Research laboratories lose most of a working day per western blot to adding and removing liquids by hand.
We want a bench-top automated western blot workstation that takes membranes from blocking to the last wash overnight, unattended.

1. Volume: 50 machines a year. Mid-priced: cost matters, but a lost run matters more.
2. Twelve membrane strips, each up to 75 × 45 mm, treated separately and rocked at least 7° each way, at up to 60 cycles a minute.
3. Two antibody solutions per membrane, in the laboratories' flat-bottomed vials, 25 mm across and 50 mm high. Vials and membranes can be held at 4 °C in a 25 °C room.
4. Antibody doses up to 8 ml, each returned to its own vial with no more than 0.2 ml left behind. Whatever touches antibody is rinsed inside and out before the next one.
5. At least 3.5 litres of usable wash buffer and room for as much waste, changed without opening the machine. Their support carries 15 kg.
6. Membranes and vials stay covered except while being served.
7. Everything fits a bench space 1,500 mm wide and 900 mm deep, under a shelf 900 mm up. Empty mass at most 110 kg.
8. 230 V supply, at most 800 W.
9. One litre spilt inside is collected, reported and kept off the electrics.
10. Loading from the front, through an opening of at least 850 × 220 mm. An emergency stop halts motion and pumps.
11. Control by our standard 10.1 inch panel computer (24 V, RS-485, VESA 75 mount), turned toward the user.
12. The maker is a sheet-metal and milling shop that also assembles. It can pay for one small injection mould at most, and fitters use hand tools.

# The design

**What one night asks of the machine**

Twelve strips with two antibodies each mean 12 trays and 24 vials. Loads are small: a tube, a lid under 0.1 kg, and light contact with tray floors. Reach, cold and leaks decide the design.

**Laying out twelve trays**

1. *A travelling head serves fixed stations.* Separate plumbing for 24 vials would need 24 antibody lines, each with its own dead volume. A carousel of 12 trays at 66 mm pitch needs an inner radius of 12 × 66 / 2π = 126 mm and is compact, but its coolers' wiring must cross a turning joint. A Cartesian gantry leaves all stations open to the front.

2. *The trays stand in one row, with the vials behind.* Two rows of six on one rocker would put tray edges about 115 mm from its axis, where 8° moves them 16 mm. In one row they lie 56 mm out and move 8 mm. Three groups of four repeat every 270 mm.

3. *The pitch is 66 mm.* The tray is 54 × 102 mm at its base and has 1.2 mm walls. Its flat floor takes the 75 × 45 mm strip. A whole 84 × 70 mm blot needs about 86 mm pitch, adding 12 × 20 = 240 mm to a machine already 1,332 mm wide. That exceeds the bench.

**Getting antibody back**

4. *The tray drains to a corner.* Tilted back, liquid runs along a slanted rear wall into a bay 16 mm wide outside, which also keys the tray in its pocket. The antibody probe's tip is bevelled 15°, so it can't seal on the floor.

5. *A 10 ml syringe meters the dose.* The dosing line's stiff part, about 2.4 m of 2.4 mm bore, holds 4.52 mm² × 2,400 mm = 10.9 ml. An 8 ml dose behind an air gap therefore stays out of the valve.

6. *There are three probes.* Waste and fill probes stand 35 mm ahead of the antibody probe, and are 12 and 40 mm shorter. At a vial they pass outside the cold block. The fill probe ends above a tray's rim and stays dry. A rinse well has a bore for the antibody probe and an overflowing cup for the waste probe.

7. *The lids are closed, and a lifter removes them.* Permanent probe holes would leave every station open all night. Two electromagnets lift a ferritic stainless lid, and the head moves 37 to 71 mm aside to bring the antibody probe over a tray's bay or a vial. A sprung pin pushes the lid off against remanence and dew.

**Moving the head**

8. *X and Y use belts; Z and the lifter use screws.* A vertical belt would need a brake. A Tr8 × 2 screw has a lead angle of about 5°, below the friction angle of acetal on steel (about 8°), so it holds without power.

| Axis | Travel | Needed | Rated |
|---|---|---|---|
| X | 812 mm | 6 kg × 2 m/s² + 15 N drag = 27 N | 60 N |
| Y | 333 mm | 2.5 kg × 2 m/s² + 10 N drag = 15 N | 33 N |
| Z | 101 mm | 5.3 N against the probe springs | 100 N |
| Lifter | 48 mm | under 10 N | 100 N |
| Rocker crank | full turns | 0.69 N m | 1.8 N m |

Masses and drag are allowances. Ratings use at most half the steppers' holding torque.

9. *The bridge runs on two 15 mm rails, 495 mm apart.* The rear one is the master, against a milled shoulder; slots let the front carriage follow. At its troughs the 44 × 34 mm bridge has I ≈ 93,000 mm⁴, so 30 N at mid-span bends it 0.012 mm. The rear beam is 40 × 40 × 5 mm tube. With 60 N at mid-span it sags 60 × 1,026³ / (48 × 69,000 × 130,000) = 0.15 mm.

10. *One wide 12 mm rail carries the head.* A second would widen the bridge. Even with all its 2.5 kg at the Z screw, 72 mm to the side, the roll is 25 N × 0.072 m = 1.8 N m, shared by two blocks 46 mm apart.

11. *The probe holder yields 4 mm on two springs.* They push with about 2.7 to 5.3 N. An inductive switch stops Z.

**Rocking and cooling together**

12. *A crank sets the angle.* With a 5.6 mm throw and 40 mm arm it gives 8° each way, whatever the software does. For 10 kg placed 50 mm off the pivot axis, the link carries 4.9 N m / 0.04 m = 123 N and the crank needs 123 × 0.0056 = 0.69 N m.

13. *Each group has a thermoelectric module.* Six aluminium blocks stand on 40 mm modules with finned sinks and fans, with closed-cell foam 10 mm thick under them and 6 to 8 mm thick round them. A module taking 50 W and pumping 15 W warms its 0.32 K/W sink by 21 K. Estimated gains at 4 °C are 9.5 W for a tray carrier and 5 W for a vial block.

**Keeping liquid from mains**

14. *Wet parts stand right, electrics left, with a splash wall between.* A sloping catch tray roofs the electrics and drains to the drip pan. The pan holds about 263 × 477 × 13 mm = 1.6 litres and has a leak strip.

15. *Bottles stand outside, on a shelf.* Two 4.5 litre canisters unplug at the wall. The shelf's corners are open and would let a burst one run off, so both stand in a loose tray, 90 mm high. Beside the whole canister it has room for (245 × 334 − 112 × 230) mm² × 88.5 mm = 5.0 litres, of which the burst one's walls take 0.1. With 150 N and the tray's 8 N the root moment is 158 × 0.128 = 20.2 N m. The two 3 × 29 mm gussets see 20,200 / 841 = 24 N/mm², to which the shelf's own 2 kg adds about an eighth; DC01 yields at 140 N/mm² or more; four M6 screws, 20 mm above the frame rail's lower edge, take about 250 N each.

**Making fifty a year**

- Frame: sawn 40 mm slotted 6063 profile. It needs no welding fixture, and its slots take the panels' screws.
- Outer skins: DC01 steel, mostly 1.2 mm, laser-cut, folded where needed and powder coated. Inner covers: 5052 aluminium.
- Carriages, slides and cooled blocks: 6061, milled where faces must be square or pockets deep; flat plates are laser-cut and drilled.
- Trays: moulded polypropylene, 600 a year. This is the one mould: two plates, parted under the flange, 1° draft, no slides.
- Drip pan and catch tray: vacuum formed, with generous radii.
- Bottle tray: 1.5 mm 5052 aluminium, folded, its corners welded tight, then powder coated.
- Screen housing: printed PA12, then painted.
- Foam: cut on steel-rule dies. Lids: folded 430 stainless.
- Bought: motors, guides, belts, pumps, valves, syringe drive, fans, supplies and panel computer.

**Lines that move**

Five cables and three tubes pass through the X chain at 38 mm radius; all but the Y motor's cable go on through the Y chain. The stiff dosing tube ends on the head plate; a separate soft tail rolls with Z and is changed alone. The rocker's cooler leads leave as one loom near its axis.

**Assembly and service**

1. Build the lower frame; fit base pan, feet and electrics.
2. Fit drip pan, splash wall, pumps and valves.
3. Fit deck rails and catch tray, then the deck with both rows and the rocker drive.
4. Fit the rear liner and upper side rails, then the rear beam, front strip and guide rails; align the front rail to the master.
5. Fit the finished bridge and head; tension belts, lay lines.
6. Close the skins; add hood, shelf, screen and bottle tray.
7. Test earth and stop circuit, home, and teach stations.

A 290 × 120 mm hatch opens to pumps and pan, once the canisters and their tray are lifted off. Trays, lids and vials lift out by hand.

**Check against the brief**

1. Volume: processes suit 50 a year; price not costed, which the parts list must settle before release.
2. Strips and rocking: met by calculation, 8° against the 7° asked, at 60 cycles a minute. Whole 84 × 70 mm blots don't fit.
3. Vials: 24 fit. The probe enters the last one 7 mm off centre, with 3.5 mm to the wall. 4 °C, in vials and trays alike, is to be tested.
4. Dose: met, 8 ml and an air gap in a 10 ml syringe. Of the 0.2 ml that may stay behind, the probe's tip leaves an estimated 0.05 ml in the bay. The film on tray, strip and tubing comes on top, so the whole residue isn't shown yet; residue and rinsing are to be tested.
5. Liquids: met, 4 litres usable each way, and 150 N on the shelf besides the tray, by calculation. The loose tray under both canisters holds the 4.5 litres of a full one, should it burst.
6. Covers: met for the trays, where one lid comes off per visit. Missed for the vials: each lid covers two, so the second is open while the first is served. Each vial needs its own lid, lifted by one magnet alone; still open are how it is sensed and pushed off, and how the other magnet, which lands on the next lid, leaves that one in place.
7. Size: met, about 1,332 × 780 × 798 mm in a space of 1,500 × 900 × 900 mm. Mass is estimated at 86 kg, and a sum of parts comes to about 98 kg. Both are under 110 kg, but door and encoders will add to them; to be weighed.
8. Power: met by calculation. Coolers 319 W and the rest 288 W, at 85 % efficiency, draw 714 W of the 800 W.
9. Spill: capacity met, 1.6 litres for a spill of one; the drain path and the leak strip's report are to be tested.
10. Opening: met, 986 × 255 mm (at least 850 × 220 mm), with the screen hanging in front of its last 23 mm at the right. The stop cuts motors and pumps, while logic stays live and holds a lid. Guarding is missed: the front has neither door nor light curtain; that trade for access needs a risk assessment. It needs a clear door whose safety switch opens the stop circuit; its drawing must still show how it clears the screen and lets in the coolers' air, which now enters by the opening.
11. Panel computer: met, with 24 V, RS-485 and a VESA 75 mount, turned 13° toward the user and tilted back 16°.
12. Tooling: met, one injection mould. Screws and fittings take hand tools; clinch nuts, studs and pivot pins are pressed in, so the shop must do that before the parts reach the fitters. Bearings are pressed on lightly during assembly, with a sleeve on the inner ring and a mallet.

The gantry has no encoders, so a lost step shows only at the next homing. As a lost run outweighs cost, that is a miss: X and Y need encoders, so that the head homes again after a slip and the run goes on. The X motor has only 3 mm behind it, so where its encoder goes has to be worked out.

**Next steps**

The model that follows has neither door, single vial lids nor encoders yet. All three steps hold up its release.

1. Draw the door, and test that opening it stops all motion and that the coolers get enough air with it shut.
2. Lay out the vial lids and try them on the lifter.
3. Choose the encoders, and price them with the rest of the parts list.

design.py (build123d, millimetres) builds the pieces and their assembly, and ends with product, the parts list, where each made piece names the folder of its shop programs. Part 1 of 6:

FILE: design.py
"""Western blot workstation: a gantry with probes and a lid lifter over twelve rocked trays and a cooled row of vials."""

import math
import re
from collections import Counter, defaultdict

from build123d import *


# ---------------------------------------------------------------- sizes

# Frame
PROFILE = 40
SLOT_W, SLOT_LIP, SLOT_DEPTH, CORE_D, SCREW_WAY = 8, 2, 13, 6.8, 14
HALF = 533
DEPTH = 600
POST_X, INNER = HALF - PROFILE / 2, HALF - PROFILE
FRONT_POST_Y, REAR_POST_Y = PROFILE / 2, DEPTH - PROFILE / 2
FRAME_Z, FRAME_TOP = 56, 630
BASE_RAIL_Z, DECK_RAIL_Z, MID_RAIL_Z, STRIP_Z = FRAME_Z + PROFILE / 2, 275, 500, FRAME_TOP - PROFILE / 2
BASE_TOP, MID_TOP = FRAME_Z + PROFILE, MID_RAIL_Z + PROFILE / 2
CROSS_Y = (218, DEPTH - 218)
SIDE_RAIL_L = DEPTH - 2 * PROFILE
CORNER_LEG, CORNER_T, CORNER_HOLE = 30, 4, 18
FOOT_D, FOOT_STUD = 50, 11

# Skins
SKIN, FRONT_T, SHEET, PLATE = 1.2, 1.5, 2, 6
EDGE_BREAK = 0.2  # brushed onto the cut edges of the outer sheets
WALL_X = HALF + SKIN
HOOD_GAP, FOLD_GAP = 1.5, 0.25  # room at each side for paint and scatter: under the hood, and between a post and a folded return
HOOD_X = WALL_X + HOOD_GAP
HOOD_PIN = (5, 5, 4, 6, 8, 3)  # a shoulder screw: it stands on the wall's nut, and the hood's end lies free on it
SKIRT_Z, SILL_Z, RETURN = 55, 335, 38
HOOD_FRONT, HOOD_H, HOOD_SLOPE, HOOD_LAP, HOOD_R = 70, 168, 82, 25, 2
HOOD_REAR = DEPTH + 2 * SKIN
HOOD_NOSE, HOOD_RETURN = 6, 8.5  # the front wall stands clear of the gantry, and a return stiffens its edge
HOOD_RIB_X, HOOD_RIB_L, HOOD_RIB_W, HOOD_RIB_H = 180, 490, 40, 20
WINDOW_Y, WINDOW_Z, WINDOW_L, WINDOW_H, WINDOW_R, PANE = 355, 393, 350, 154, 25, 3
WINDOW_SCREW_Y, WINDOW_SCREW_Z = 187, 60
DECK_T = 3
DECK_Z = DECK_RAIL_Z + PROFILE / 2 + DECK_T
LINER_T = 1.5
STOP_X, STOP_Z, STOP_HOLE = 398, 176, 22.3
FAN, FAN_T, FAN_HOLES = 80, 25, 71.5
EXHAUST_X, EXHAUST_Z = (-240, -110), 190
INLET_X, INLET_Z = -420, 160
PLUG_Y, PLUG_Z = 62, 232
BULKHEAD_Y, BULKHEAD_Z, FLOAT_PLUG_Z = 537, (232, 207, 182), (157, 135)  # fill, wash and waste; the bottles' floats
HATCH_Y, HATCH_Z, HATCH_L, HATCH_H = 360, 188, 290, 120  # the way to pumps, syringe and valves
LEAD_HOLE, GRIP_HOLE, LOOM_HOLE = 10, 12, 24  # for grommets
COLLAR_H, COLLAR_WALL = 6, 4  # what lies on the deck stays out of the ways that have no pan under them
RISER_X, RISER_Y = (-36, 0), 576  # the ways for wires and tubes behind the liner

# Stations
PITCH, GROUP = 66, 270
GROUPS = (-GROUP, 0, GROUP)
STATIONS = [(k - 1.5) * PITCH for k in range(4)]
TRAY_ROW_X, TRAY_ROW_Y, VIAL_ROW_X, VIAL_ROW_Y = 20, 122, -7, 443
PIVOT_Z, BENCH_Z = 318, 346
CHANNEL_W, CHANNEL_T, CHANNEL_TOP, CHANNEL_H = 126, 3, 24, 28
COVER_T, TRAY_COVER_TOP, TRAY_COVER_END = 1.5, 56, 143
GUARD_GAP, GUARD_H, GUARD_FOOT = 5, 32, 31  # keeps fingers from under the rocker
GUARD_X, GUARD_Y = GROUP + TRAY_COVER_END + GUARD_GAP + SHEET, CHANNEL_W / 2 + COVER_T + GUARD_GAP + SHEET
BENCH_W, BENCH_SPACER = 106, 45
VIAL_COVER_L, VIAL_COVER_TOP = 932, 67
FINGER_WAY = (264, 78)  # the opening over each cold block: fingers pass before and behind the vials
# At 4 C in a room of 25 C a tray carrier gains about 9.5 W and a cold block 5; on its sink of 0.32 K/W a module pumps about 15 W
COOLER, COOLER_T, PEDESTAL = 40, 4, 6  # thermoelectric module, and the boss of the block that stands on it
FOAM_T, FOAM_WALL, FOAM_L, LEAD_SLIT = COOLER_T + PEDESTAL, 8, GROUP - 0.5, 7  # closed-cell foam under and round each block
SINK_L, SINK_H, SINK_BASE, FIN_T, FIN_FIRST, FIN_PITCH, FIN_RIB = 170, 36, 5, 1.2, 3.8, 4.5, 8.5
CUT_OUT_X, CUT_OUT_Y, CUT_OUT_SIZE = -40, (12, -6), (7, 15, 3.5)  # one under the block and one on the sink
# The threads under a block are blind: they end in the webs between its stations, or in its rim
CLAMP_X, INSULATOR_D, LEAD_Y = PITCH, 8, -16
CARRIER_FOOT, COLD_FOOT = (PITCH, 47), (STATIONS[3], 16)
CARRIER_SENSOR, COLD_SENSOR = (STATIONS[0], 47.5), (STATIONS[0], 0)
LEAD_WAY, DRAIN_WAY = (STATIONS[0], -33), (STATIONS[3], -33)
BLOCK_L, BLOCK_FLOOR, CARRIER_W, CARRIER_H, COLD_W, COLD_H = 258, 8, 109, 16, 44, 30
TRAY_W, TRAY_L, TRAY_H, TRAY_R, TRAY_WALL, TRAY_FLANGE_Z, TRAY_DRAFT, TRAY_PLAY = 54, 102, 28, 6, 1.2, 15, 1, 0.75
# The floor takes a strip 85 long. Tilted back, it drains into a bay at its left rear corner, which also keys the tray in its pocket
BAY_W, BAY_L, BAY_FALL = 16, 10, 2.5
BAY_X, BAY_Y = (BAY_W - TRAY_W) / 2, TRAY_L / 2 - 5.5
LID_T, LID_W, LID_L, LID_H, LID_FLARE = 0.8, 58, 106, 10, 12  # the skirts flare by this angle, to find their seat
VIAL_D, VIAL_H, VIAL_X, VIAL_LID_L, VIAL_LID_H = 25, 50, 15, 28, 7
WELL_W, WELL_BORE, WELL_FLOOR, WELL_FACE, WELL_FRONT, WELL_T, WELL_STEM = 42, 12, 3, 26, -12, 13, (16, 10)
WELL_R, WELL_PORT_Y, OVERFLOW_Z = 3, -3.5, 54
CUP_D, CUP_FLOOR, CUP_WALL, WEIR_W, WEIR_Z = 16, 30, 3, 8, 57  # the waste probe's cup, which spills into the bore

# Rocker drive
ROCK = 8
HANGER_X, HANGER_T, PIVOT_COLLAR, PIVOT_BLOCK_T = 380, 12, 2, 14
PIN_SEAT, PIN_D, PIN_COLLAR_D, PIVOT_BORE, PIVOT_BEARING, PIVOT_BEARING_W = 10, 10.04, 16, 12, 28, 8  # bearing 6001
CRANK_D, CRANK_SHOULDER, CRANK_DISC, CRANK_BEARING, CRANK_BEARING_W = 8, 11, 24, 22, 7  # bearing 608
PIVOT_SEAT, CRANK_SEAT = PIVOT_BEARING, CRANK_BEARING  # H7: the outer rings slide in
CRANK_FLOAT = 0.1  # at each outer ring's shoulder; a sleeve lies between the inner rings
PIVOT_JOURNAL, CRANK_JOURNAL, CRANK_TAIL_D = PIVOT_BORE + 0.005, CRANK_D + 0.004, CRANK_D - 0.02  # the inner rings are lightly pressed on; the pulley slips on
CRANK_FLAT, CRANK_FLAT_L = 3.5, 10
ROCK_ARM = 40
THROW = round(ROCK_ARM * math.sin(math.radians(ROCK)), 1)
CRANK_X, CRANK_Z, CRANK_BRACKET_T, CRANK_DISC_T, CRANK_TAIL = 110, 240, 20, 17, 30
ROCKER_CENTRES, ROCKER_MOTOR_WALL = 103.3, 5  # for a belt of 110 teeth
ROCKER_MOTOR_WAY, ROCKER_MOTOR_HOLE = 41, 6.5  # wide, so that the motor shifts to tension the belt
ROD_END_L, BALL_D, BALL_W, WASHER_T, LUG_T = 30, 12.7, 9, 1.6, 16
LINK_X = CRANK_X + CRANK_BRACKET_T + 1 + CRANK_DISC_T + WASHER_T + BALL_W / 2
LINK_WAY, LINK_COLLAR = (18, 26), (40, 30)  # the slot in the deck, and the room inside the collar round it and the lug
# The coolers' leads ride on the rocker, in clips, to one connector; one loom crosses to the deck in a free loop
LEAD_CLIP_X, LEAD_RUN_Y, CLIP_BORE, CLIP_D, CLIP_ARM, CLIP_T = (-300, -220, -30, 110, 220), -54.5, 6, 9, 8.5, 3
CONNECTOR_AT, CONNECTOR_SIZE, CONNECTOR_HOLES, POLE_PITCH = (-150, -29), (32, 26, CLIP_D), 40, 3
LOOM_D, LOOM_LOOP, LOOM_GRIP_Y = 6, 44, -25

# Motors (NEMA 23 and NEMA 17), pulleys and guides
NEMA23_HOLES, NEMA23_PILOT, NEMA23_FLANGE = 47.14, 38.1, 5
NEMA17_HOLES, NEMA17_PILOT = 31, 22
PULLEY_3M, WHEEL_3M, PULLEY_GT2 = 18.3, 56.5, 12.2  # over the teeth: 20, 60 and 20 teeth
BELT_3M_W, BELT_3M_T, BELT_3M_OUT = 15, 1.5, 18  # OUT: from the motor's face to the middle of the belt
BELT_GT2_W, BELT_GT2_T, BELT_GT2_OUT = 9, 0.8, 15.5
PITCH_3M, PITCH_GT2, GROOVE_3M, GROOVE_GT2, BELT_SQUEEZE = 3, 2, 2, 1.5, 0.25
X_FEED, Y_FEED, LEAD = 20 * PITCH_3M, 20 * PITCH_GT2, 2  # mm a turn
# rail width, height, hole pitch, screw, depth of its head; block width, length, height over the rail's foot, holes along, across, deep
MGN15 = dict(w=15, h=10, pitch=40, d=3, sunk=4.5, block_w=32, block_l=42, top=16, along=20, across=25, deep=4)
MGW12 = dict(w=24, h=8.5, pitch=40, d=4, sunk=4.5, block_w=40, block_l=46, top=14, along=15, across=28, deep=3.6)
MGN9 = dict(w=9, h=6.5, pitch=20, d=3, sunk=3.5, block_w=20, block_l=40, top=10, along=16, across=15, deep=3)
BUFFER, X_BUFFER, BUFFER_SHORE = 10, 20, 70  # the sleeves of X are thicker, since they stop the whole bridge
# Shoulder screws: shoulder, its length, thread, its length, head, its height
STOP_SCREW = (5, 10, 4, 6, 8, 3)
X_STOP_SCREW, X_STOP_BORE = (6, 60, 5, 4.5, 10, 4.5), 6.1  # both walls of the beam hold it: it passes the upper one, and its thread ends within the lower
Y_STOP_SCREW = (5, 16, 4, 6, 8, 3)  # its head lies below the guide block, which meets only the sleeve
FORK_HOLES, FORK_BASE = 19, 3
FLAG_T, SPRING_WASHER_T = 1, 1

# X axis
# Each range runs from stop to stop; the outermost stations lie 5 mm inside those of X and Y (the probe enters the last vial 7 mm left of its middle)
X_RANGE, Y_RANGE, Z_RANGE, LIFT_RANGE, YIELD = (-397, 415), (-292, 41), (-100, 1), (-47, 1), 4
BRIDGE_X = 16
X_BEAM_Y, X_BEAM_L, X_BEAM_WALL = 515, 1054, 5
DATUM = 1  # the milled shoulders that the master rail of X and the rail of Y are pushed against
X_BEAM_REAR, X_BEAM_TOP = X_BEAM_Y + PROFILE / 2, MID_TOP + PROFILE - DATUM
X_RAIL_L, X_BLOCK_X = 936, 38
CARRIAGE_L, X_STOP_Y = 2 * X_BLOCK_X + MGN15["block_l"] + 8, -3  # the carriage, not its blocks, meets the stops
X_RAIL_X = BRIDGE_X + sum(X_RANGE) / 2
X_BELT_Z, X_MOTOR_X, X_IDLER_X = 614, -480, 484
X_BELT_Y = X_BEAM_REAR + PLATE - BELT_3M_OUT
BEAM_COVER_JOG, BEAM_COVER_STEP, BEAM_COVER_H, BEAM_COVER_WINDOW = 5, 23, 58, 486  # the jog leaves the head room for the stroke of its rear buffer
TROUGH_L, TROUGH_W, TROUGH_Z, X_CHAIN_Y, CHAIN_RISE = 892, 62, 642, 570, 76
CHAIN_W, CHAIN_H = 30, 18

# Bridge and Y axis
BRIDGE_W, BRIDGE_H, BRIDGE_Z, BRIDGE_Y, BRIDGE_FLOOR = 44, 34, 612, (50, 508), 10
PILLAR_T = 12
Y_RAIL_L, Y_BLOCK_Y, Y_STOP_X = 435, (-31, 15), 17.5  # the stops stand beside the rail, which runs on past their faces
Y_BELT_Z, Y_MOTOR_Y, Y_IDLER_Y, Y_CHAIN_Y = 668, 472, 84, 278

# Head; x and y from the lifter's screw, z from the underside of the head plate
HEAD_Y = 407
HEAD_Z = BRIDGE_Z - MGW12["top"] - PLATE
HEAD_LEFT, HEAD_STEP, HEAD_RIGHT = -95, -46, 42
HEAD_FRONT, PROBE_FRONT, BACK_Y = -47, -35, 30
PROBE_COVER_H, PROBE_COVER_TOP, LIFTER_COVER_H = 164, 28, 148
PROBE_X, Z_SCREW_X = VIAL_ROW_X + STATIONS[1] - BRIDGE_X, -72
Z_SLIDE_Z, LIFT_SLIDE_Z, LIFT_SHELF_Z, SHELF_T, PAD_H, PAD_T = -21, -69, -48, 8, 28, 6.5
PAD_Y = BACK_Y - MGN9["top"] - PAD_T
Z_RAIL_L, LIFT_RAIL_L = (top - bottom + MGN9["block_l"] for bottom, top in (Z_RANGE, LIFT_RANGE))
Z_SCREW_L, LIFT_SCREW_L = 150, 85
FLAG_X, NUT_HOLES, NUT_FLANGE = 27.5, 16, 3.5
# The waste and fill probes stand ahead of the antibody probe, and are shorter. At a vial they go down outside the cold block; while the
# waste probe empties a tray, the antibody probe hangs behind the rocker
PROBE_Y, NOZZLE_Y, NOZZLE_X = 8, -27, 4
GUIDE_Y, GUIDE_L, HOLDER_W, HOLDER_H, HOLDER_END = (0, -19), 28, 18, 12, 4
GUIDE_SCREW = (4, GUIDE_L, 3, 6, 6, 3)
PROBE_D, PROBE_BORE, PROBE_L, WASTE_PROBE_L, FILL_PROBE_L = 2, 2.05, 126, 114, 86  # the fill probe stays above a tray's rim, and dry
# Each probe carries a compression union, which stands on the holder and takes the tube on its barb
UNION_HEX, UNION_L, UNION_SOCKET, UNION_BARB, BARB_D = 6, 10, 6, 5, 2.6
# An ear of the holder and one of the lifter's shelf grip the tubes, which hang between them in rolling loops
TUBE_D, TUBE_GRIP, TUBE_EAR_T, TUBE_EAR_EDGE = 3.2, 3.1, 6, 3
LOOP_X, LOOP_Y, LEAD_LOOP_Y, LEAD_GRIP = (-34, -38.5, -43), -25, -19, (2.4, 2)  # antibody, waste, fill; the yield and level leads hang inside the last two
SENSOR_D, SENSOR_L, YIELD_SENSOR_Y, LID_SENSOR_Y = 4, 18, sum(GUIDE_Y) / 2, -10  # inductive: one stops Z when the probes yield 3 mm, one sees the lid
MAGNET_D, MAGNET_H, MAGNET_X, LIFT_PILLAR, MAGNET_PLATE_T, MAGNET_SEAT = 25, 11, 17, 60, 8, 4
LIFT_YIELD = 12  # the magnets float on springs
# A spring plunger between the magnets pushes the lid off: 2.6 N, against 0.5 of remanence and 0.8 of dew. The magnets hold the thin lid with about 25 N,
# and their plate comes down on it with 5 N
EJECTOR_L, EJECTOR_PIN, EJECTOR_STROKE, EJECT = 15, 1.8, 2, 1.5
LIFT_GUIDE_SCREW = (5, SHELF_T + LIFT_YIELD, 4, 6, 8, 3)
POST_X_SPAN, POST_L, CLAMP_T = (-50, -32), 28, 4

# Screen and shelf
SCREEN_W, SCREEN_H, SCREEN_D, SCREEN_WALL = 210, 310, 32, 3
DISPLAY_W, DISPLAY_H, VESA = 126, 214, 75
SCREEN_TURN, SCREEN_TILT = -13, -16
SCREEN_CABLE_X, SCREEN_CABLE_Z, BRACKET_T, SUPPORT_T = -78, -22, 4, 3
SHELF_Y, SHELF_L, SHELF_W, SHELF_Z, SHELF_LIP = 40, 345, 256, 84, 34
SHELF_RELIEF = 0.5  # between the bends at each corner
BOTTLE_W, BOTTLE_L, BOTTLE_H, BOTTLE_X, BOTTLE_Y, TAP_Z, NECK_Y = 112, 230, 196, (601, 723), 140, 44, 160
BOTTLE_TRAY_W, BOTTLE_TRAY_L, BOTTLE_TRAY_H, BOTTLE_TRAY_T = SHELF_W - 8, SHELF_L - 8, 90, 1.5  # loose on the shelf, and clear of the hatch's screws; it holds what a burst bottle spills

# Electrics and fluidics
ELECTRICS_L, ELECTRICS_W, BOARD_T, STANDOFF, BOARD_EDGE = 540, 360, 1.6, 8, 4
SUPPLY_X, BOARD_ROW_Y = (-150, 90), 125
DRIVER_SIZE, CONTROLLER_SIZE, COOLER_BOARD_SIZE, PUMP_BOARD_SIZE, HEAD_BOARD_SIZE = (50, 70), (130, 70), (110, 80), (130, 80), (76, 64)
HEAD_BOARD_HOLES, HEAD_BOARD_SPACER = [(-18, 27), (18, 27)], 5
# Sockets, from the middle of each board
DRIVER_SOCKETS = dict(power=(-11, 29), motor=(6, 29), bus=(-10.5, -30), link=(0, -30), home=(11, -30))
CONTROLLER_SOCKETS = dict(power=(-48, 29), light=(-16, 29), fan1=(2, 29), fan2=(20, 29), coil=(38, 29), bus=(-46, -29), link=(-35, -29), screen=(10, -29), stop=(44, -29))
COOLER_SOCKETS = dict(power=(-47, 22), tec1=(-30, 34), tec2=(-2, 34), tec3=(26, 34), bus=(-41, -35), link=(-31, -35),
                      sensor1=(-12, -35), sensor2=(-2, -35), sensor3=(8, -35), fan1=(22, -35), fan2=(31, -35), fan3=(40, -35))
PUMP_SOCKETS = dict(power=(-50, 34), pump1=(-24, 34), pump2=(-10, 34), pump3=(4, 34), valve1=(18, 34), valve2=(32, 34), valve3=(46, 34),
                    bus=(-46, -34), link=(-35, -34), syringe=(0, -34), leak=(20, -34), float1=(32, -34), float2=(44, -34))
HEAD_SOCKETS = dict(power=(-7, 25), bus=(4, 27), home_y=(-30, -27), home_z=(-18, -27), home_lifter=(-6, -27), level=(5, -27), magnet1=(17, -27), magnet2=(27, -27),
                    probe_yield=(-29, 27), lid=(29, 27))
SPLASH_X, SPLASH_Y, SPLASH_H, SPLASH_T = 199, (195, 555), 150, 3
PUMP_Y, PUMP_Z, SYRINGE_Y, SYRINGE_Z, SYRINGE_STROKE = (255, 325, 395), 212, 370, 143, 60
MANIFOLD_Y, MANIFOLD_Z, MANIFOLD_L, MANIFOLD_T, VALVE_PITCH = 495, 212, 96, 20, 26
DRIP_W, DRIP_L, DRIP_H, DRIP_RIM, DRIP_R, DRIP_DRAFT = 282, 496, 13, 6, 15, 5  # it reaches forward under the third tray cooler
LEAK_STRIP = (12, 450, 4)
FORMED_SHEET, FORMED_T, DRIP_T, FORMED_R = 3, 2.7, 2.75, (5, 3)  # the sheet thins in forming, more in the catch tray than in the pan; radii at floor and rim
# The tray between the deck and the electrics. Its floor falls to the right and to the rear, into a sump behind the electrics plate
CATCH_X, CATCH_W, CATCH_L, CATCH_RIM = -226, 608, 504, (10, 16)
CATCH_DEPTH, CATCH_FALL = 8, 1.5  # the depth at the front left; degrees each way
SUMP_D, SUMP_DEPTH, SUMP_IN, SPIGOT_HOLE = 26, 3, 21, 8.2
RUNNER_L, RUNNER_LEG, RUNNER_T, RUNNER_Z = 2 * POST_X + 20, 20, 1.5, 249  # the tray lies on two angles, and draws out to the left
FUSE_BLOCK = (44, 110, 35)

# ---------------------------------------------------------------- places

X, Y, Z = Vector(1, 0, 0), Vector(0, 1, 0), Vector(0, 0, 1)
SIDES = (-1, 1)


def facing(point, way, across=None):
    """A place whose z points along way."""
    return Plane(origin=point, z_dir=way, x_dir=across).location


def turned(side):
    return Rot(0, 0, 90 - 90 * side)


def square(along, across=None):
    """The corners of a hole pattern about the origin."""
    return [(u * along / 2, v * (across or along) / 2) for u in SIDES for v in SIDES]


def rail_holes(guide, length):
    count = int((length - 10) // guide["pitch"]) + 1
    return [(k - (count - 1) / 2) * guide["pitch"] for k in range(count)]


def board_holes(size):
    return square(size[0] - 2 * BOARD_EDGE, size[1] - 2 * BOARD_EDGE)


# Frame members: their places, with z along them, and their length
MEMBERS = {
    "Front post": ([Pos(s * POST_X, FRONT_POST_Y, FRAME_Z) for s in SIDES], FRAME_TOP - PROFILE - FRAME_Z),
    "Rear post": ([Pos(s * POST_X, REAR_POST_Y, FRAME_Z) for s in SIDES], MID_TOP - FRAME_Z),
    "Front strip": ([facing((-HALF, FRONT_POST_Y, STRIP_Z), X, Y)], 2 * HALF),
    "Lower side rail": ([facing((s * POST_X, DEPTH / 2 + s * SIDE_RAIL_L / 2, z), -s * Y, s * X) for z in (BASE_RAIL_Z, DECK_RAIL_Z) for s in SIDES], SIDE_RAIL_L),
    "Upper side rail": ([facing((s * POST_X, PROFILE, MID_RAIL_Z), Y, X) for s in SIDES], SIDE_RAIL_L),
    "Cross rail": ([facing((-INNER, y, z), X, Y) for z in (BASE_RAIL_Z, DECK_RAIL_Z) for y in CROSS_Y], 2 * INNER),
}
POSTS = [(s * POST_X, y) for s in SIDES for y in (FRONT_POST_Y, REAR_POST_Y)]
CORNERS = [Pos(s * POST_X, DEPTH / 2 - way * SIDE_RAIL_L / 2, MID_RAIL_Z - PROFILE / 2) * turned(way) for s in SIDES for way in SIDES]

BASE_PAN = Pos(0, DEPTH / 2, FRAME_Z)
FRONT_PANEL = Pos(0, 0, SKIRT_Z)
WALLS = {s: facing((s * HALF + (s - 1) * SKIN / 2, 0, 0), X, Y) for s in SIDES}
REAR_PANEL = facing((0, DEPTH + SKIN, 0), -Y, X)
HOOD = Pos(0, 0, FRAME_TOP)
HOOD_RIBS = [HOOD * Pos(s * HOOD_RIB_X, (HOOD_SLOPE + HOOD_REAR) / 2, HOOD_H - SKIN) for s in SIDES]
HOOD_ENDS = [facing((s * HOOD_X + (s - 1) * SKIN / 2, 0, FRAME_TOP), X, Y) for s in SIDES]
WINDOWS = [facing((s * HALF, WINDOW_Y, WINDOW_Z), -s * X, Y) for s in SIDES]
WINDOW_FRAMES = [at * Pos(0, 0, PANE) for at in WINDOWS]
LINER = Pos(0, DEPTH - PROFILE, DECK_Z)
DECK = Pos(0, 0, DECK_Z)
STOP = facing((STOP_X, -FRONT_T, STOP_Z), -Y, X)
EXHAUSTS = [facing((x, DEPTH, EXHAUST_Z), Y, X) for x in EXHAUST_X]
INLET = facing((INLET_X, DEPTH + SKIN, INLET_Z), Y, X)
SCREEN_PLUG = facing((WALL_X, PLUG_Y, PLUG_Z), X, Y)
BULKHEADS, FLOAT_PLUGS = ([facing((WALL_X, BULKHEAD_Y, z), X, Y) for z in heights] for heights in (BULKHEAD_Z, FLOAT_PLUG_Z))
HATCH = facing((WALL_X, HATCH_Y, HATCH_Z), X, Y)
LIGHT = facing((0, PROFILE, STRIP_Z), Y, X)

ROCKER = Pos(TRAY_ROW_X, TRAY_ROW_Y, PIVOT_Z)
BENCH = Pos(VIAL_ROW_X, VIAL_ROW_Y, BENCH_Z)
TRAY_COOLERS = [ROCKER * Pos(x, 0, CHANNEL_TOP) for x in GROUPS]
VIAL_COOLERS = [BENCH * Pos(x, 0, 0) for x in GROUPS]
COOLERS = TRAY_COOLERS + VIAL_COOLERS
BLOCKS = [at * Pos(0, 0, FOAM_T) for at in COOLERS]
CUT_OUTS = [at * Pos(CUT_OUT_X, y, z) for y, z in zip(CUT_OUT_Y, (FOAM_T - CUT_OUT_SIZE[2], 0)) for at in COOLERS]
CARRIER_FEET, COLD_FEET = (square(2 * x, 2 * y) for x, y in (CARRIER_FOOT, COLD_FOOT))
INSULATORS = [at * Pos(spot) for row, feet in ((TRAY_COOLERS, CARRIER_FEET), (VIAL_COOLERS, COLD_FEET)) for at in row for spot in feet]
GUARDS = [Pos(TRAY_ROW_X, TRAY_ROW_Y, DECK_Z) * turned(-s) for s in SIDES]
TRAYS, VIAL_STATIONS = ([at * Pos(x, 0, BLOCK_FLOOR) for at in row for x in STATIONS] for row in (BLOCKS[:3], BLOCKS[3:]))
TRAY_COVER_ENDS = [ROCKER * Pos(s * GROUP, 0, 0) * turned(s) for s in SIDES]
BENCH_FEET = square(780, 72)
BENCH_SPACERS = [BENCH * Pos(x, y, -CHANNEL_T - BENCH_SPACER) for x, y in BENCH_FEET]
WELL = BENCH * Pos(STATIONS[1], -BENCH_W / 2 - WELL_FRONT, 1)
WELL_DRAIN, WELL_OVERFLOW = (WELL * facing((WELL_W / 2, WELL_PORT_Y, z), X, Y) for z in (WELL_FLOOR + 2.5, OVERFLOW_Z))
CUP_Y = NOZZLE_Y - PROBE_Y
HANGERS = [ROCKER * turned(s) * facing((HANGER_X, 0, 0), X, Y) for s in SIDES]
PIVOTS = [at * Pos(0, 0, HANGER_T + PIVOT_COLLAR) for at in HANGERS]
LUG = facing((LINK_X - BALL_W / 2 - WASHER_T - LUG_T, TRAY_ROW_Y + ROCK_ARM, PIVOT_Z), X, Y)
CRANK = facing((CRANK_X, TRAY_ROW_Y + ROCK_ARM - THROW, CRANK_Z), X, Y)
ROCKER_MOTOR = CRANK * facing((0, -ROCKER_CENTRES, ROCKER_MOTOR_WALL), -Z, Y)
ROCKER_WHEEL = CRANK * facing((0, 0, ROCKER_MOTOR_WALL), -Z, Y)
CRANK_BEARINGS = [CRANK, CRANK * Pos(0, 0, CRANK_BRACKET_T - CRANK_BEARING_W)]
ROD_ENDS = [facing((LINK_X, TRAY_ROW_Y + ROCK_ARM, z), X, s * Z) for s, z in ((1, CRANK_Z), (-1, PIVOT_Z))]
LINK_L = PIVOT_Z - CRANK_Z - 2 * ROD_END_L
LINK = Pos(LINK_X, TRAY_ROW_Y + ROCK_ARM, CRANK_Z + ROD_END_L)
ROCKER_FLAG = ROCKER * facing((-HANGER_X, 0, 0), X, Y)
ROCKER_FLAG_ARM = 35
COLLAR = Pos(LINK_X - BALL_W / 2, TRAY_ROW_Y + ROCK_ARM, DECK_Z)
UNDER_ROCKER = ROCKER * Pos(0, 0, CHANNEL_TOP - CHANNEL_T)
CONNECTOR = UNDER_ROCKER * facing(CONNECTOR_AT, -Z, X)
LOOM_CLIP = UNDER_ROCKER * facing((CONNECTOR_AT[0], 0), -Z, X)  # over the rocker's axis, where it moves least
CLIPS = [*(UNDER_ROCKER * facing((x, LEAD_RUN_Y), -Z, -Y) for x in LEAD_CLIP_X), LOOM_CLIP]
LOOM_GRIP = Pos(TRAY_ROW_X + CONNECTOR_AT[0] + LOOM_LOOP, TRAY_ROW_Y + LOOM_GRIP_Y, DECK_Z)

X_BEAM = Pos(0, X_BEAM_Y, MID_TOP)
BEAM_PLUGS = [X_BEAM * facing((s * X_BEAM_L / 2, 0, PROFILE / 2), s * X, Y) for s in SIDES]
X_RAILS = [Pos(X_RAIL_X, X_BEAM_Y, X_BEAM_TOP), Pos(X_RAIL_X, FRONT_POST_Y, FRAME_TOP)]
X_BLOCKS = [at * Pos(BRIDGE_X - X_RAIL_X + s * X_BLOCK_X, 0, 0) for at in X_RAILS for s in SIDES]
X_MOTOR = facing((X_MOTOR_X, X_BEAM_REAR + PLATE, X_BELT_Z), -Y, X)
X_IDLER = facing((X_IDLER_X, X_BEAM_REAR + PLATE, X_BELT_Z), -Y, X)
BEAM_COVER = Pos(0, X_BEAM_Y - PROFILE / 2, MID_TOP)
TROUGH = Pos(0, X_BEAM_REAR, TROUGH_Z)
REAR_CARRIAGE = Pos(BRIDGE_X, X_BEAM_Y, X_BEAM_TOP + MGN15["top"])
FRONT_CARRIAGE = Pos(BRIDGE_X, FRONT_POST_Y, FRAME_TOP + MGN15["top"])
X_CLAMP = Pos(BRIDGE_X, BRIDGE_Y[1] + 4, X_BELT_Z - PULLEY_3M / 2 - BELT_SQUEEZE)
X_FLAG = REAR_CARRIAGE * Pos(-X_BLOCK_X - MGN15["along"] / 2, 0, PLATE)
BRIDGE = Pos(BRIDGE_X, 0, BRIDGE_Z)
X_CHAIN_ARM = BRIDGE * Pos(0, BRIDGE_Y[1] - PILLAR_T / 2, BRIDGE_H)
Y_RAIL = facing((BRIDGE_X, HEAD_Y + (sum(Y_BLOCK_Y) + sum(Y_RANGE)) / 2, BRIDGE_Z), -Z, Y)
Y_BLOCKS = [facing((BRIDGE_X, HEAD_Y + y, BRIDGE_Z), -Z, Y) for y in Y_BLOCK_Y]
Y_MOTOR = facing((BRIDGE_X - BRIDGE_W / 2, Y_MOTOR_Y, Y_BELT_Z), -X, -Y)
Y_IDLER = facing((BRIDGE_X - BRIDGE_W / 2, Y_IDLER_Y, Y_BELT_Z), -X, -Y)
Y_PLATE_SCREW = BRIDGE_Z + BRIDGE_H / 2 - Y_BELT_Z
Y_FLAG = Y_MOTOR * Pos(-6, Y_PLATE_SCREW, PLATE)
Y_FLAG_JOG = 8.5

HEAD = Pos(BRIDGE_X, HEAD_Y, HEAD_Z)
BACK_PLATE = HEAD * facing((0, BACK_Y + PLATE, 0), -Y, X)
Z_MOTOR = HEAD * facing((Z_SCREW_X, 0, PLATE), -Z, X)
LIFT_SHELF = HEAD * Pos(0, 0, LIFT_SHELF_Z)
LIFT_MOTOR = LIFT_SHELF * facing((0, 0, SHELF_T), -Z, X)
Z_SLIDE, LIFT_SLIDE = HEAD * Pos(Z_SCREW_X, 0, Z_SLIDE_Z), HEAD * Pos(0, 0, LIFT_SLIDE_Z)
SLIDES = [Z_SLIDE, LIFT_SLIDE]
LIFT_BLOCKS = [at * facing((0, BACK_Y, 0), -Y, Z) for at in SLIDES]
Z_RAIL, LIFT_RAIL = (at * Pos(sum(travel) / 2, 0, 0) for at, travel in zip(LIFT_BLOCKS, (Z_RANGE, LIFT_RANGE)))
LIFT_FLAGS = [at * Pos(0, PAD_Y, MGN9["along"] / 2) * Rot(0, turn, 0) for at, turn in zip(SLIDES, (0, 180))]
HOLDER = HEAD * Pos(PROBE_X, 0, Z_SLIDE_Z - SHELF_T / 2 - GUIDE_L)
PROBE_SPOTS = [(0, PROBE_Y), (NOZZLE_X, NOZZLE_Y), (-NOZZLE_X, NOZZLE_Y)]  # antibody, waste, fill
PROBE_LENGTHS = (PROBE_L, WASTE_PROBE_L, FILL_PROBE_L)
UNIONS = [HOLDER * Pos(x, y, HOLDER_H) * Rot(0, 0, 90) for x, y in PROBE_SPOTS]
PROBE, WASTE_PROBE, FILL_PROBE = (HOLDER * Pos(x, y, HOLDER_H + UNION_SOCKET - length) for (x, y), length in zip(PROBE_SPOTS, PROBE_LENGTHS))
YIELD_SENSOR = Z_SLIDE * Pos(PROBE_X - Z_SCREW_X, YIELD_SENSOR_Y, SHELF_T / 2 - SENSOR_L)
MAGNET_PLATE = LIFT_SLIDE * Pos(0, 0, -SHELF_T / 2 - LIFT_YIELD - LIFT_PILLAR)
PILLARS = [MAGNET_PLATE * Pos(s * MAGNET_X, 0, 0) for s in SIDES]
LID_SENSOR = MAGNET_PLATE * Pos(0, LID_SENSOR_Y, 0.3 - MAGNET_SEAT - MAGNET_H)
EJECTOR = MAGNET_PLATE * Pos(0, 0, EJECTOR_STROKE - EJECT - MAGNET_SEAT - MAGNET_H)
BELT_POST = HEAD * Pos(0, 0, PLATE)
POST_H = Y_BELT_Z - PULLEY_GT2 / 2 - BELT_SQUEEZE - HEAD_Z - PLATE
Y_CLAMP = BELT_POST * Pos(POST_X_SPAN[0] + 3.5, 0, POST_H)
Y_CHAIN_ARM = HEAD * Pos(BRIDGE_W / 2 + 2, -14, PLATE)
Y_CHAIN_Z = BRIDGE_Z + BRIDGE_H + CHAIN_RISE
HEAD_WAY, MOTOR_WAY, MOTOR_HOLE = (30, 9.5), (-35, -28), 14
LINE_UNION = HEAD * Pos(HEAD_WAY[0], 24, PLATE)  # where the stiff dosing line ends and its soft tail begins
LIFT_SHELF_FRONT = -28
HEAD_BOARD = LIFT_SHELF * facing((0, LIFT_SHELF_FRONT - HEAD_BOARD_SPACER, SHELF_T / 2 - HEAD_BOARD_HOLES[0][1]), -Y, X)
HEAD_BOARD_SPACERS = [HEAD_BOARD * Pos(x, y, -HEAD_BOARD_SPACER) for x, y in HEAD_BOARD_HOLES]

# Fixed and moving ends of the X chain, then of the Y chain
CHAIN_ENDS = [Pos(X_RAIL_X + 15, X_CHAIN_Y, TROUGH_Z), Pos(BRIDGE_X, X_CHAIN_Y, TROUGH_Z + CHAIN_RISE),
              Pos(BRIDGE_X, Y_CHAIN_Y, BRIDGE_Z + BRIDGE_H) * Rot(0, 0, 90), Pos(BRIDGE_X, Y_CHAIN_ARM.position.Y + 9, Y_CHAIN_Z) * Rot(0, 0, 90)]
# Home forks of X, Y, Z, lifter and rocker
FORKS = [facing((X_MOTOR_X + 10, X_BEAM_REAR, X_FLAG.position.Z + FLAG_T / 2), -Y, Z),
         HEAD * Pos(-BRIDGE_W / 2 - PLATE - Y_FLAG_JOG - FLAG_T / 2, 29, PLATE),
         *(at * facing((s * FLAG_X, BACK_Y, MGN9["along"] / 2), -Y, X) for at, s in zip(SLIDES, (1, -1))),
         Pos(TRAY_ROW_X - HANGER_X + FLAG_T / 2, TRAY_ROW_Y + ROCKER_FLAG_ARM, DECK_Z)]
X_STOPS = [Pos(BRIDGE_X + end + s * (CARRIAGE_L + X_BUFFER) / 2, X_BEAM_Y + X_STOP_Y, X_BEAM_TOP) for s, end in zip(SIDES, X_RANGE)]
X_STOP_SEATS = [Pos(at.position.X, at.position.Y, MID_TOP + X_BEAM_WALL) for at in X_STOPS]
X_BUFFER_L = MID_TOP + X_BEAM_WALL + X_STOP_SCREW[1] - X_BEAM_TOP  # the sleeve fills the room between the beam and the screw's head
Y_BUFFER = facing((BRIDGE_X + Y_STOP_X, BRIDGE_Y[1] - PILLAR_T, BRIDGE_Z - 8), -Y, X)
# End stops, each a rubber sleeve on a shoulder screw: at the front of Y, under Z, under the lifter
Y_STOP = Y_BLOCKS[0] * Pos(Y_RANGE[0] - (MGW12["block_l"] + BUFFER) / 2, Y_STOP_X, 0)
END_STOPS = [at * Pos(travel[0] - (MGN9["block_l"] + BUFFER) / 2, 0, 0) for at, travel in zip(LIFT_BLOCKS, (Z_RANGE, LIFT_RANGE))]

SCREEN = Pos(581, -106, 471) * Rot(0, 0, SCREEN_TURN) * Rot(90 + SCREEN_TILT, 0, 0)  # z out of the display
SCREEN_BACK = SCREEN * Pos(0, 0, -SCREEN_D - SHEET)
SCREEN_GRIP = SCREEN * facing((SCREEN_CABLE_X, -SCREEN_H / 2, SCREEN_CABLE_Z), -Y)
SCREEN_BOSSES = square(SCREEN_W - 16, SCREEN_H - 16)
back = Plane(SCREEN_BACK)
crease = X.cross(-back.z_dir).normalized()  # the bracket's one bend, where the wall and the screen's back meet
across = (-back.z_dir).cross(crease)
BRACKET = facing(back.origin + across * ((WALL_X - back.origin.X) / across.X), crease, X)
BRACKET_ANGLE = across.get_signed_angle(X, -crease)
SHELF = Pos(WALL_X, SHELF_Y + SHELF_L / 2, SHELF_Z)
BOTTLE_TRAY = SHELF * Pos(SHELF_W / 2, 0, SHEET)
BOTTLES = [Pos(x, BOTTLE_Y, SHELF_Z + SHEET + BOTTLE_TRAY_T) for x in BOTTLE_X]

ELECTRICS = Pos(-210, DEPTH / 2, BASE_TOP + SKIN)
SUPPLIES = [ELECTRICS * Pos(x, 0, 0) for x in SUPPLY_X]
BOARD_Z = STANDOFF - SKIN
DRIVERS = [ELECTRICS * Pos(-220 + 58 * k, -BOARD_ROW_Y, BOARD_Z) for k in range(5)]  # X, Y, Z, lifter, rocker
CONTROLLER = ELECTRICS * Pos(120, -BOARD_ROW_Y, BOARD_Z)
COOLER_BOARDS = [ELECTRICS * Pos(x, BOARD_ROW_Y, BOARD_Z) for x in (-68, 50)]
PUMP_BOARD = ELECTRICS * Pos(180, BOARD_ROW_Y, BOARD_Z)
BOARDS = [*((at, DRIVER_SIZE) for at in DRIVERS), (CONTROLLER, CONTROLLER_SIZE), *((at, COOLER_BOARD_SIZE) for at in COOLER_BOARDS), (PUMP_BOARD, PUMP_BOARD_SIZE)]
STANDOFFS = [at * Pos(x, y, -STANDOFF) for at, size in BOARDS for x, y in board_holes(size)]
RELAY = ELECTRICS * Pos(225, -BOARD_ROW_Y - 5, 0)
TERMINALS = ELECTRICS * Pos(-185, BOARD_ROW_Y, 0)
FUSES = ELECTRICS * Pos(230, 0, 0)
# Earth studs, with x toward the wire: two pressed into the electrics plate and one into the deck, five welded to the panels round the mains
EARTH_X, STUD_FLANGE_D, STUD_FLANGE, EARTH_WASHER_T, RING_T = -440, 12, 0.8, 0.5, 0.8
PRESSED_EARTHS = [ELECTRICS * Pos(-245, 160, 0), ELECTRICS * Pos(-245, 100, 0), facing((EARTH_X, 520, DECK_Z - DECK_T), -Z, Y)]
WELDED_EARTHS = {"Base pan": facing((EARTH_X, 500, FRAME_Z), Z, Y), "Left wall": facing((-HALF, 500, INLET_Z), X, -Y), "Right wall": facing((HALF, 120, INLET_Z), -X, Z),
                 "Front panel": facing((EARTH_X, 0, INLET_Z), Y, Z), "Rear panel": facing((INLET_X + 50, DEPTH, INLET_Z), -Y, X)}
EARTHS = [*PRESSED_EARTHS, *(at * Pos(0, 0, STUD_FLANGE) for at in WELDED_EARTHS.values())]
FRAME_EARTH = facing((100, CROSS_Y[1], BASE_TOP), Z, Y)
SPLASH = Pos(SPLASH_X, 0, BASE_TOP)
WET_X = SPLASH_X + SPLASH_T
PUMPS = [facing((WET_X, y, PUMP_Z), X, Y) for y in PUMP_Y]  # fill, waste, rinse drain
SYRINGE = facing((WET_X, SYRINGE_Y, SYRINGE_Z), X, Y)
MANIFOLD = facing((WET_X, MANIFOLD_Y, MANIFOLD_Z), X, Y)
VALVES = [MANIFOLD * Pos(k * VALVE_PITCH, 0, MANIFOLD_T) for k in (-1, 0, 1)]
MANIFOLD_PORTS = [MANIFOLD * facing((-MANIFOLD_L / 2, 3, MANIFOLD_T / 2), -X, Y), *(MANIFOLD * facing((k * VALVE_PITCH, -15, MANIFOLD_T / 2), -Y, X) for k in (-1, 0, 1))]
MANIFOLD_PLUG = MANIFOLD * facing((MANIFOLD_L / 2, 3, MANIFOLD_T / 2), X, Y)
DRIP_PAN = Pos(WET_X + 142, 306, BASE_TOP)
LEAK_SENSOR = DRIP_PAN * Pos(-24, 0, DRIP_T)
RUNNERS = [facing((0, DEPTH / 2 + s * SIDE_RAIL_L / 2, RUNNER_Z), -Z, s * X) for s in SIDES]
CATCH_TRAY = Pos(CATCH_X, DEPTH / 2, RUNNER_Z)
BASIN_W, BASIN_L = CATCH_W - 2 * CATCH_RIM[0], CATCH_L - 2 * CATCH_RIM[1]
CATCH_SLOPE = math.tan(math.radians(CATCH_FALL))
CATCH_FLOOR = Plane(origin=(-BASIN_W / 2, -BASIN_L / 2, -CATCH_DEPTH), z_dir=(CATCH_SLOPE, CATCH_SLOPE, 1))
SUMP = Pos(BASIN_W / 2 - SUMP_IN, BASIN_L / 2 - SUMP_IN, -round(CATCH_DEPTH + CATCH_SLOPE * (BASIN_W + BASIN_L - 2 * SUMP_IN) + SUMP_DEPTH, 1))
CATCH_SPIGOT = CATCH_TRAY * SUMP

# Grommets: in the beams of the two rows, in the deck under the rear row and beside the rocker's fork, and for whole looms
ROCKER_FORK_WAY = (-28, 10)
THERMISTORS = [at * facing((*spot, 0), -Z) for row, spot in ((BLOCKS[:3], CARRIER_SENSOR), (BLOCKS[3:], COLD_SENSOR)) for at in row]
LEAD_WAYS = [*(at * Pos(LEAD_WAY) for at in COOLERS), *(at * Pos(DRAIN_WAY) for at in VIAL_COOLERS[1:])]  # the last two: the rinse well's overflow and drain
DECK_WAYS = [Pos(at.position.X, at.position.Y, DECK_Z) for at in (*THERMISTORS[3:], *LEAD_WAYS[3:])]
FORK_WAY = FORKS[4] * Pos(ROCKER_FORK_WAY)
RISERS = [Pos(x, RISER_Y, DECK_Z) for x in RISER_X]
SPLASH_WAYS = [facing((WET_X, y, 150), X, Y) for y in (225, 530)]
HOSE_WAY = facing((WET_X, 503, 136), X, Y)

# ---------------------------------------------------------------- fastenings

THREAD_PITCH = {3: 0.5, 4: 0.7, 5: 0.8, 6: 1, 8: 1.25}
CORE = {3: 2.5, 4: 3.3, 5: 4.2, 6: 5, 8: 6.8}
CLEARANCE = {3: 3.4, 4: 4.5, 5: 5.5, 6: 6.6, 8: 9}
CLINCH, CLINCH_SHANK = {3: (6.3, 1.5, 4.2), 4: (7.9, 2, 5.4)}, 0.9  # clinch nuts: body, its height, hole
SCREWS, SLOT_NUTS, NUTS_IN, CLINCH_NUTS, WASHERS = (defaultdict(list) for _ in range(5))
WASHER_KINDS = {3: "Spring washer", 8: "Serrated washer"}  # the serrated ones cut through the anodising, and bond the frame's members


def seats(out, points, on=(Location(),)):
    """Where screw heads bear: at the points of each place in on, with the head toward out."""
    return [at * facing(p, out) for at in on for p in points]


def paired(out, points):
    """The same seats on the left and on the right; out and points are those of the right."""
    return [facing((s * x, y, z), (s * out.X, out.Y, out.Z)) for s in SIDES for x, y, z in points]


def level(points, z):
    return [(x, y, z) for x, y in points]


def screw_size(kind):
    return [int(v) for v in re.findall("[0-9]+", kind)]


def enrol(piece, known, places):
    """Adds places to the known ones of a piece, and gives the names of the new copies."""
    known += places
    return [f"{piece}-{len(known) - len(places) + k + 1}" for k in range(len(places))]


class Screws:
    """A set of like screws. They go into slot nuts of the frame behind a thickness grip, or into clinch nuts behind a thickness clinch.

    The first few, as many as washers says, stand on lock washers.
    """

    def __init__(self, kind, places, grip=None, clinch=None, washers=0):
        self.d, self.length = screw_size(kind)
        self.seats, self.washers = places, enrol(WASHER_KINDS.get(self.d), WASHERS[self.d], places[:washers])
        self.places = [at * Pos(0, 0, SPRING_WASHER_T * (k < washers)) for k, at in enumerate(places)]
        self.names = enrol(kind, SCREWS[kind], self.places)
        self.nuts = enrol(f"Clinch nut M{self.d}", CLINCH_NUTS[self.d], [at * facing((0, 0, -clinch), -Z) for at in places]) if clinch else []
        for at in places if grip else ():
            self.add_nut(Plane(at * Pos(0, 0, -grip)))

    def add_nut(self, face):
        for name, (places, length) in MEMBERS.items():
            for k, at in enumerate(places):
                p = Plane(at).to_local_coords(face.origin - face.z_dir)
                if max(abs(p.X), abs(p.Y)) < PROFILE / 2 and 0 < p.Z < length:
                    SLOT_NUTS[self.d].append(facing(face.origin, face.z_dir, Plane(at).z_dir))
                    NUTS_IN[f"{name}-{k + 1}"].append(f"Slot nut M{self.d}-{len(SLOT_NUTS[self.d])}")

    def steps(self, part=slice(None)):
        """The steps that drive them in, one for each direction."""
        steps = []
        for names in (self.washers, self.names):
            ways = defaultdict(list)
            for name, at in zip(names[part], self.places[part]):
                ways[tuple(round(v, 6) for v in Plane(at).z_dir)].append(name)
            steps += [{"put": names, "from": way, "travel": self.length + SLOT_DEPTH} for way, names in ways.items()]
        return steps


# Frame
CROSS_SCREWS = Screws("Cap screw M8x45", [at for z in (BASE_RAIL_Z, DECK_RAIL_Z) for at in paired(X, [(HALF - SLOT_DEPTH, y, z) for y in CROSS_Y])], washers=8)
BASE_JOINTS, DECK_JOINTS = (Screws("Cap screw M8x45", paired(-Y, [(POST_X, SLOT_DEPTH, z)]) + paired(Y, [(POST_X, DEPTH - SLOT_DEPTH, z)]), washers=4) for z in (BASE_RAIL_Z, DECK_RAIL_Z))
MID_JOINTS = Screws("Cap screw M8x45", paired(Y, [(POST_X, DEPTH - SLOT_DEPTH, MID_RAIL_Z)]), washers=2)
STRIP_SCREWS = Screws("Cap screw M8x45", paired(Z, [(POST_X, FRONT_POST_Y, FRAME_TOP - SLOT_DEPTH)]), washers=2)
CORNER_SCREWS = Screws("Cap screw M5x12", seats(-Z, [(0, CORNER_HOLE, -CORNER_T)], CORNERS) + seats(Y, [(0, CORNER_T, -CORNER_HOLE)], CORNERS), grip=CORNER_T)

# Skins
PAN_SCREWS = Screws("Button screw M5x10", paired(-Z, level([(POST_X, 70), (POST_X, DEPTH - 70)], FRAME_Z - SKIN)) + seats(-Z, [(0, y, FRAME_Z - SKIN) for y in CROSS_Y]), grip=SKIN)
FRONT_SCREWS = Screws("Button screw M5x10", paired(X, [(HALF + FOLD_GAP + FRONT_T, FRONT_POST_Y, z) for z in (110, 305)]), grip=FOLD_GAP + FRONT_T)
WALL_SCREWS = Screws("Button screw M5x10", paired(X, [(WALL_X, y, z) for y, z in ((FRONT_POST_Y, 355), (FRONT_POST_Y, 560), (70, DECK_RAIL_Z), (DEPTH / 2, MID_RAIL_Z), (REAR_POST_Y, 110), (REAR_POST_Y, 460))]), grip=SKIN)
REAR_SCREWS = Screws("Button screw M5x10", paired(Y, [(POST_X, DEPTH + SKIN, z) for z in (110, 320, 460)]), grip=SKIN)
# The hood is drawn against the rear panel, and nowhere else
HOOD_PINS = paired(X, [(HALF + CLINCH_SHANK, y, FRAME_TOP - HOOD_LAP / 2) for y in (100, DEPTH - 100)])
HOOD_NUTS = enrol("Clinch nut M4", CLINCH_NUTS[4], [at * facing((0, 0, -CLINCH_SHANK), -Z) for at in HOOD_PINS])
HOOD_REAR_SCREWS = Screws("Button screw M4x8", paired(Y, [(300, HOOD_REAR, FRAME_TOP - HOOD_LAP / 2)]), clinch=2 * SKIN)
WINDOW_SCREWS = Screws("Button screw M3x8", seats(-Z, level(square(2 * WINDOW_SCREW_Y, 2 * WINDOW_SCREW_Z), -SKIN), WINDOWS))
LINER_SCREWS = Screws("Button screw M5x10", paired(-X, [(INNER - FOLD_GAP - LINER_T, REAR_POST_Y, z) for z in (340, 470)]), grip=FOLD_GAP + LINER_T)
HATCH_SCREWS = Screws("Button screw M3x6", seats(Z, level(square(HATCH_L + 14, HATCH_H - 30), SKIN), [HATCH]), clinch=2 * SKIN)
DECK_SCREWS = Screws("Button screw M5x12", paired(Z, level([(POST_X, 75), (POST_X, DEPTH - 75), *((INNER - 11, y) for y in CROSS_Y)], DECK_Z)), grip=DECK_T)
EXHAUST_SCREWS = Screws("Button screw M4x30", seats(Z, level(square(FAN_HOLES), SKIN), EXHAUSTS))
EXHAUST_NUTS = [at * facing((0, 0, -SKIN - FAN_T), -Z) for at in EXHAUST_SCREWS.places]
INLET_SCREWS = Screws("Button screw M3x10", seats(Z, [(s * 20, 0, 3) for s in SIDES], [INLET]))
INLET_NUTS = [at * facing((0, 0, -3 - SKIN), -Z) for at in INLET_SCREWS.places]
LIGHT_SCREWS = Screws("Button screw M3x10", seats(Z, [(s * 440, 0, 3) for s in SIDES], [LIGHT]), grip=3)

# Deck
SINK_SCREWS = Screws("Cap screw M3x20, thread lock", seats(-Z, [(s * CLAMP_X, 0, -SINK_BASE) for s in SIDES], COOLERS))
FAN_SCREWS = Screws("Cap screw M4x35", seats(-Z, [(s * FAN_HOLES / 2, -s * FAN_HOLES / 2, -SINK_H - FAN_T) for s in SIDES], COOLERS))
CARRIER_SCREWS, COLD_BLOCK_SCREWS = (Screws("Cap screw M4x20, thread lock", seats(-Z, level(feet, -CHANNEL_T), row)) for row, feet in ((TRAY_COOLERS, CARRIER_FEET), (VIAL_COOLERS, COLD_FEET)))
BENCH_SCREWS = Screws("Button screw M4x8", seats(Z, level(BENCH_FEET, 0), [BENCH]))
BENCH_NUTS = enrol("Clinch nut M4", CLINCH_NUTS[4], [at * facing((0, 0, -DECK_T), -Z) for at in BENCH_SPACERS])
VIAL_COVER_SCREWS = Screws("Button screw M3x6", [at for s in SIDES for at in seats(s * Y, [(x, s * (BENCH_W / 2 + COVER_T), -15) for x in (-380, 380)], [BENCH])])
WELL_SCREWS = Screws("Button screw M3x8", seats(-Y, [(s * 15, WELL_FRONT - COVER_T, 18) for s in SIDES], [WELL]))
GUARD_SCREWS = Screws("Button screw M3x6", seats(Z, [(x, TRAY_ROW_Y - CROSS_Y[0], SHEET) for x in (-375, -125, 125, 375)], GUARDS))  # the rear ones end in the cross rail's slot
TRAY_COVER_SCREWS = Screws("Button screw M3x6", [at for s in SIDES for at in seats(s * Y, [(g + x, s * (CHANNEL_W / 2 + COVER_T), 6) for g in GROUPS for x in (-90, 90)], [ROCKER])])
HANGER_SCREWS = Screws("Button screw M4x10, thread lock", seats(Y, [(s * 9, CHANNEL_TOP, HANGER_T / 2) for s in SIDES], HANGERS))
LUG_SCREWS = Screws("Button screw M4x10, thread lock", seats(Y, [(s * 7, CHANNEL_TOP, LUG_T / 2) for s in SIDES], [LUG]))
ROCKER_FLAG_SCREWS = Screws("Button screw M3x6", seats(Z, [(s * 10, 0, FLAG_T) for s in SIDES], [ROCKER_FLAG]))
CLIP_SCREWS = Screws("Button screw M3x6", seats(Z, [(-CLIP_ARM, 0, CLIP_T)], CLIPS))
CONNECTOR_SCREWS = Screws("Button screw M3x6", seats(Z, [(s * CONNECTOR_HOLES / 2, 0, CLIP_T) for s in SIDES], [CONNECTOR]))
PIVOT_SCREWS = Screws("Cap screw M5x12", seats(-Y, [(s * 21, DECK_Z - DECK_T - PIVOT_Z, PIVOT_BLOCK_T / 2) for s in SIDES], PIVOTS))
CRANK_BRACKET_SCREWS = Screws("Cap screw M5x12", seats(Y, [(s * 22, DECK_Z - CRANK_Z, CRANK_BRACKET_T / 2) for s in SIDES], [CRANK]))
ROCKER_MOTOR_SCREWS = Screws("Cap screw M4x16", seats(-Z, level(square(NEMA23_HOLES), -NEMA23_FLANGE), [ROCKER_MOTOR]))
ROCKER_MOTOR_NUTS = seats(Z, level(square(NEMA23_HOLES), ROCKER_MOTOR_WALL), [ROCKER_MOTOR])
CRANK_PIN, LUG_PIN = (Screws("Cap screw M6x20, thread lock", [at * Pos(0, 0, BALL_W / 2)]) for at in ROD_ENDS)
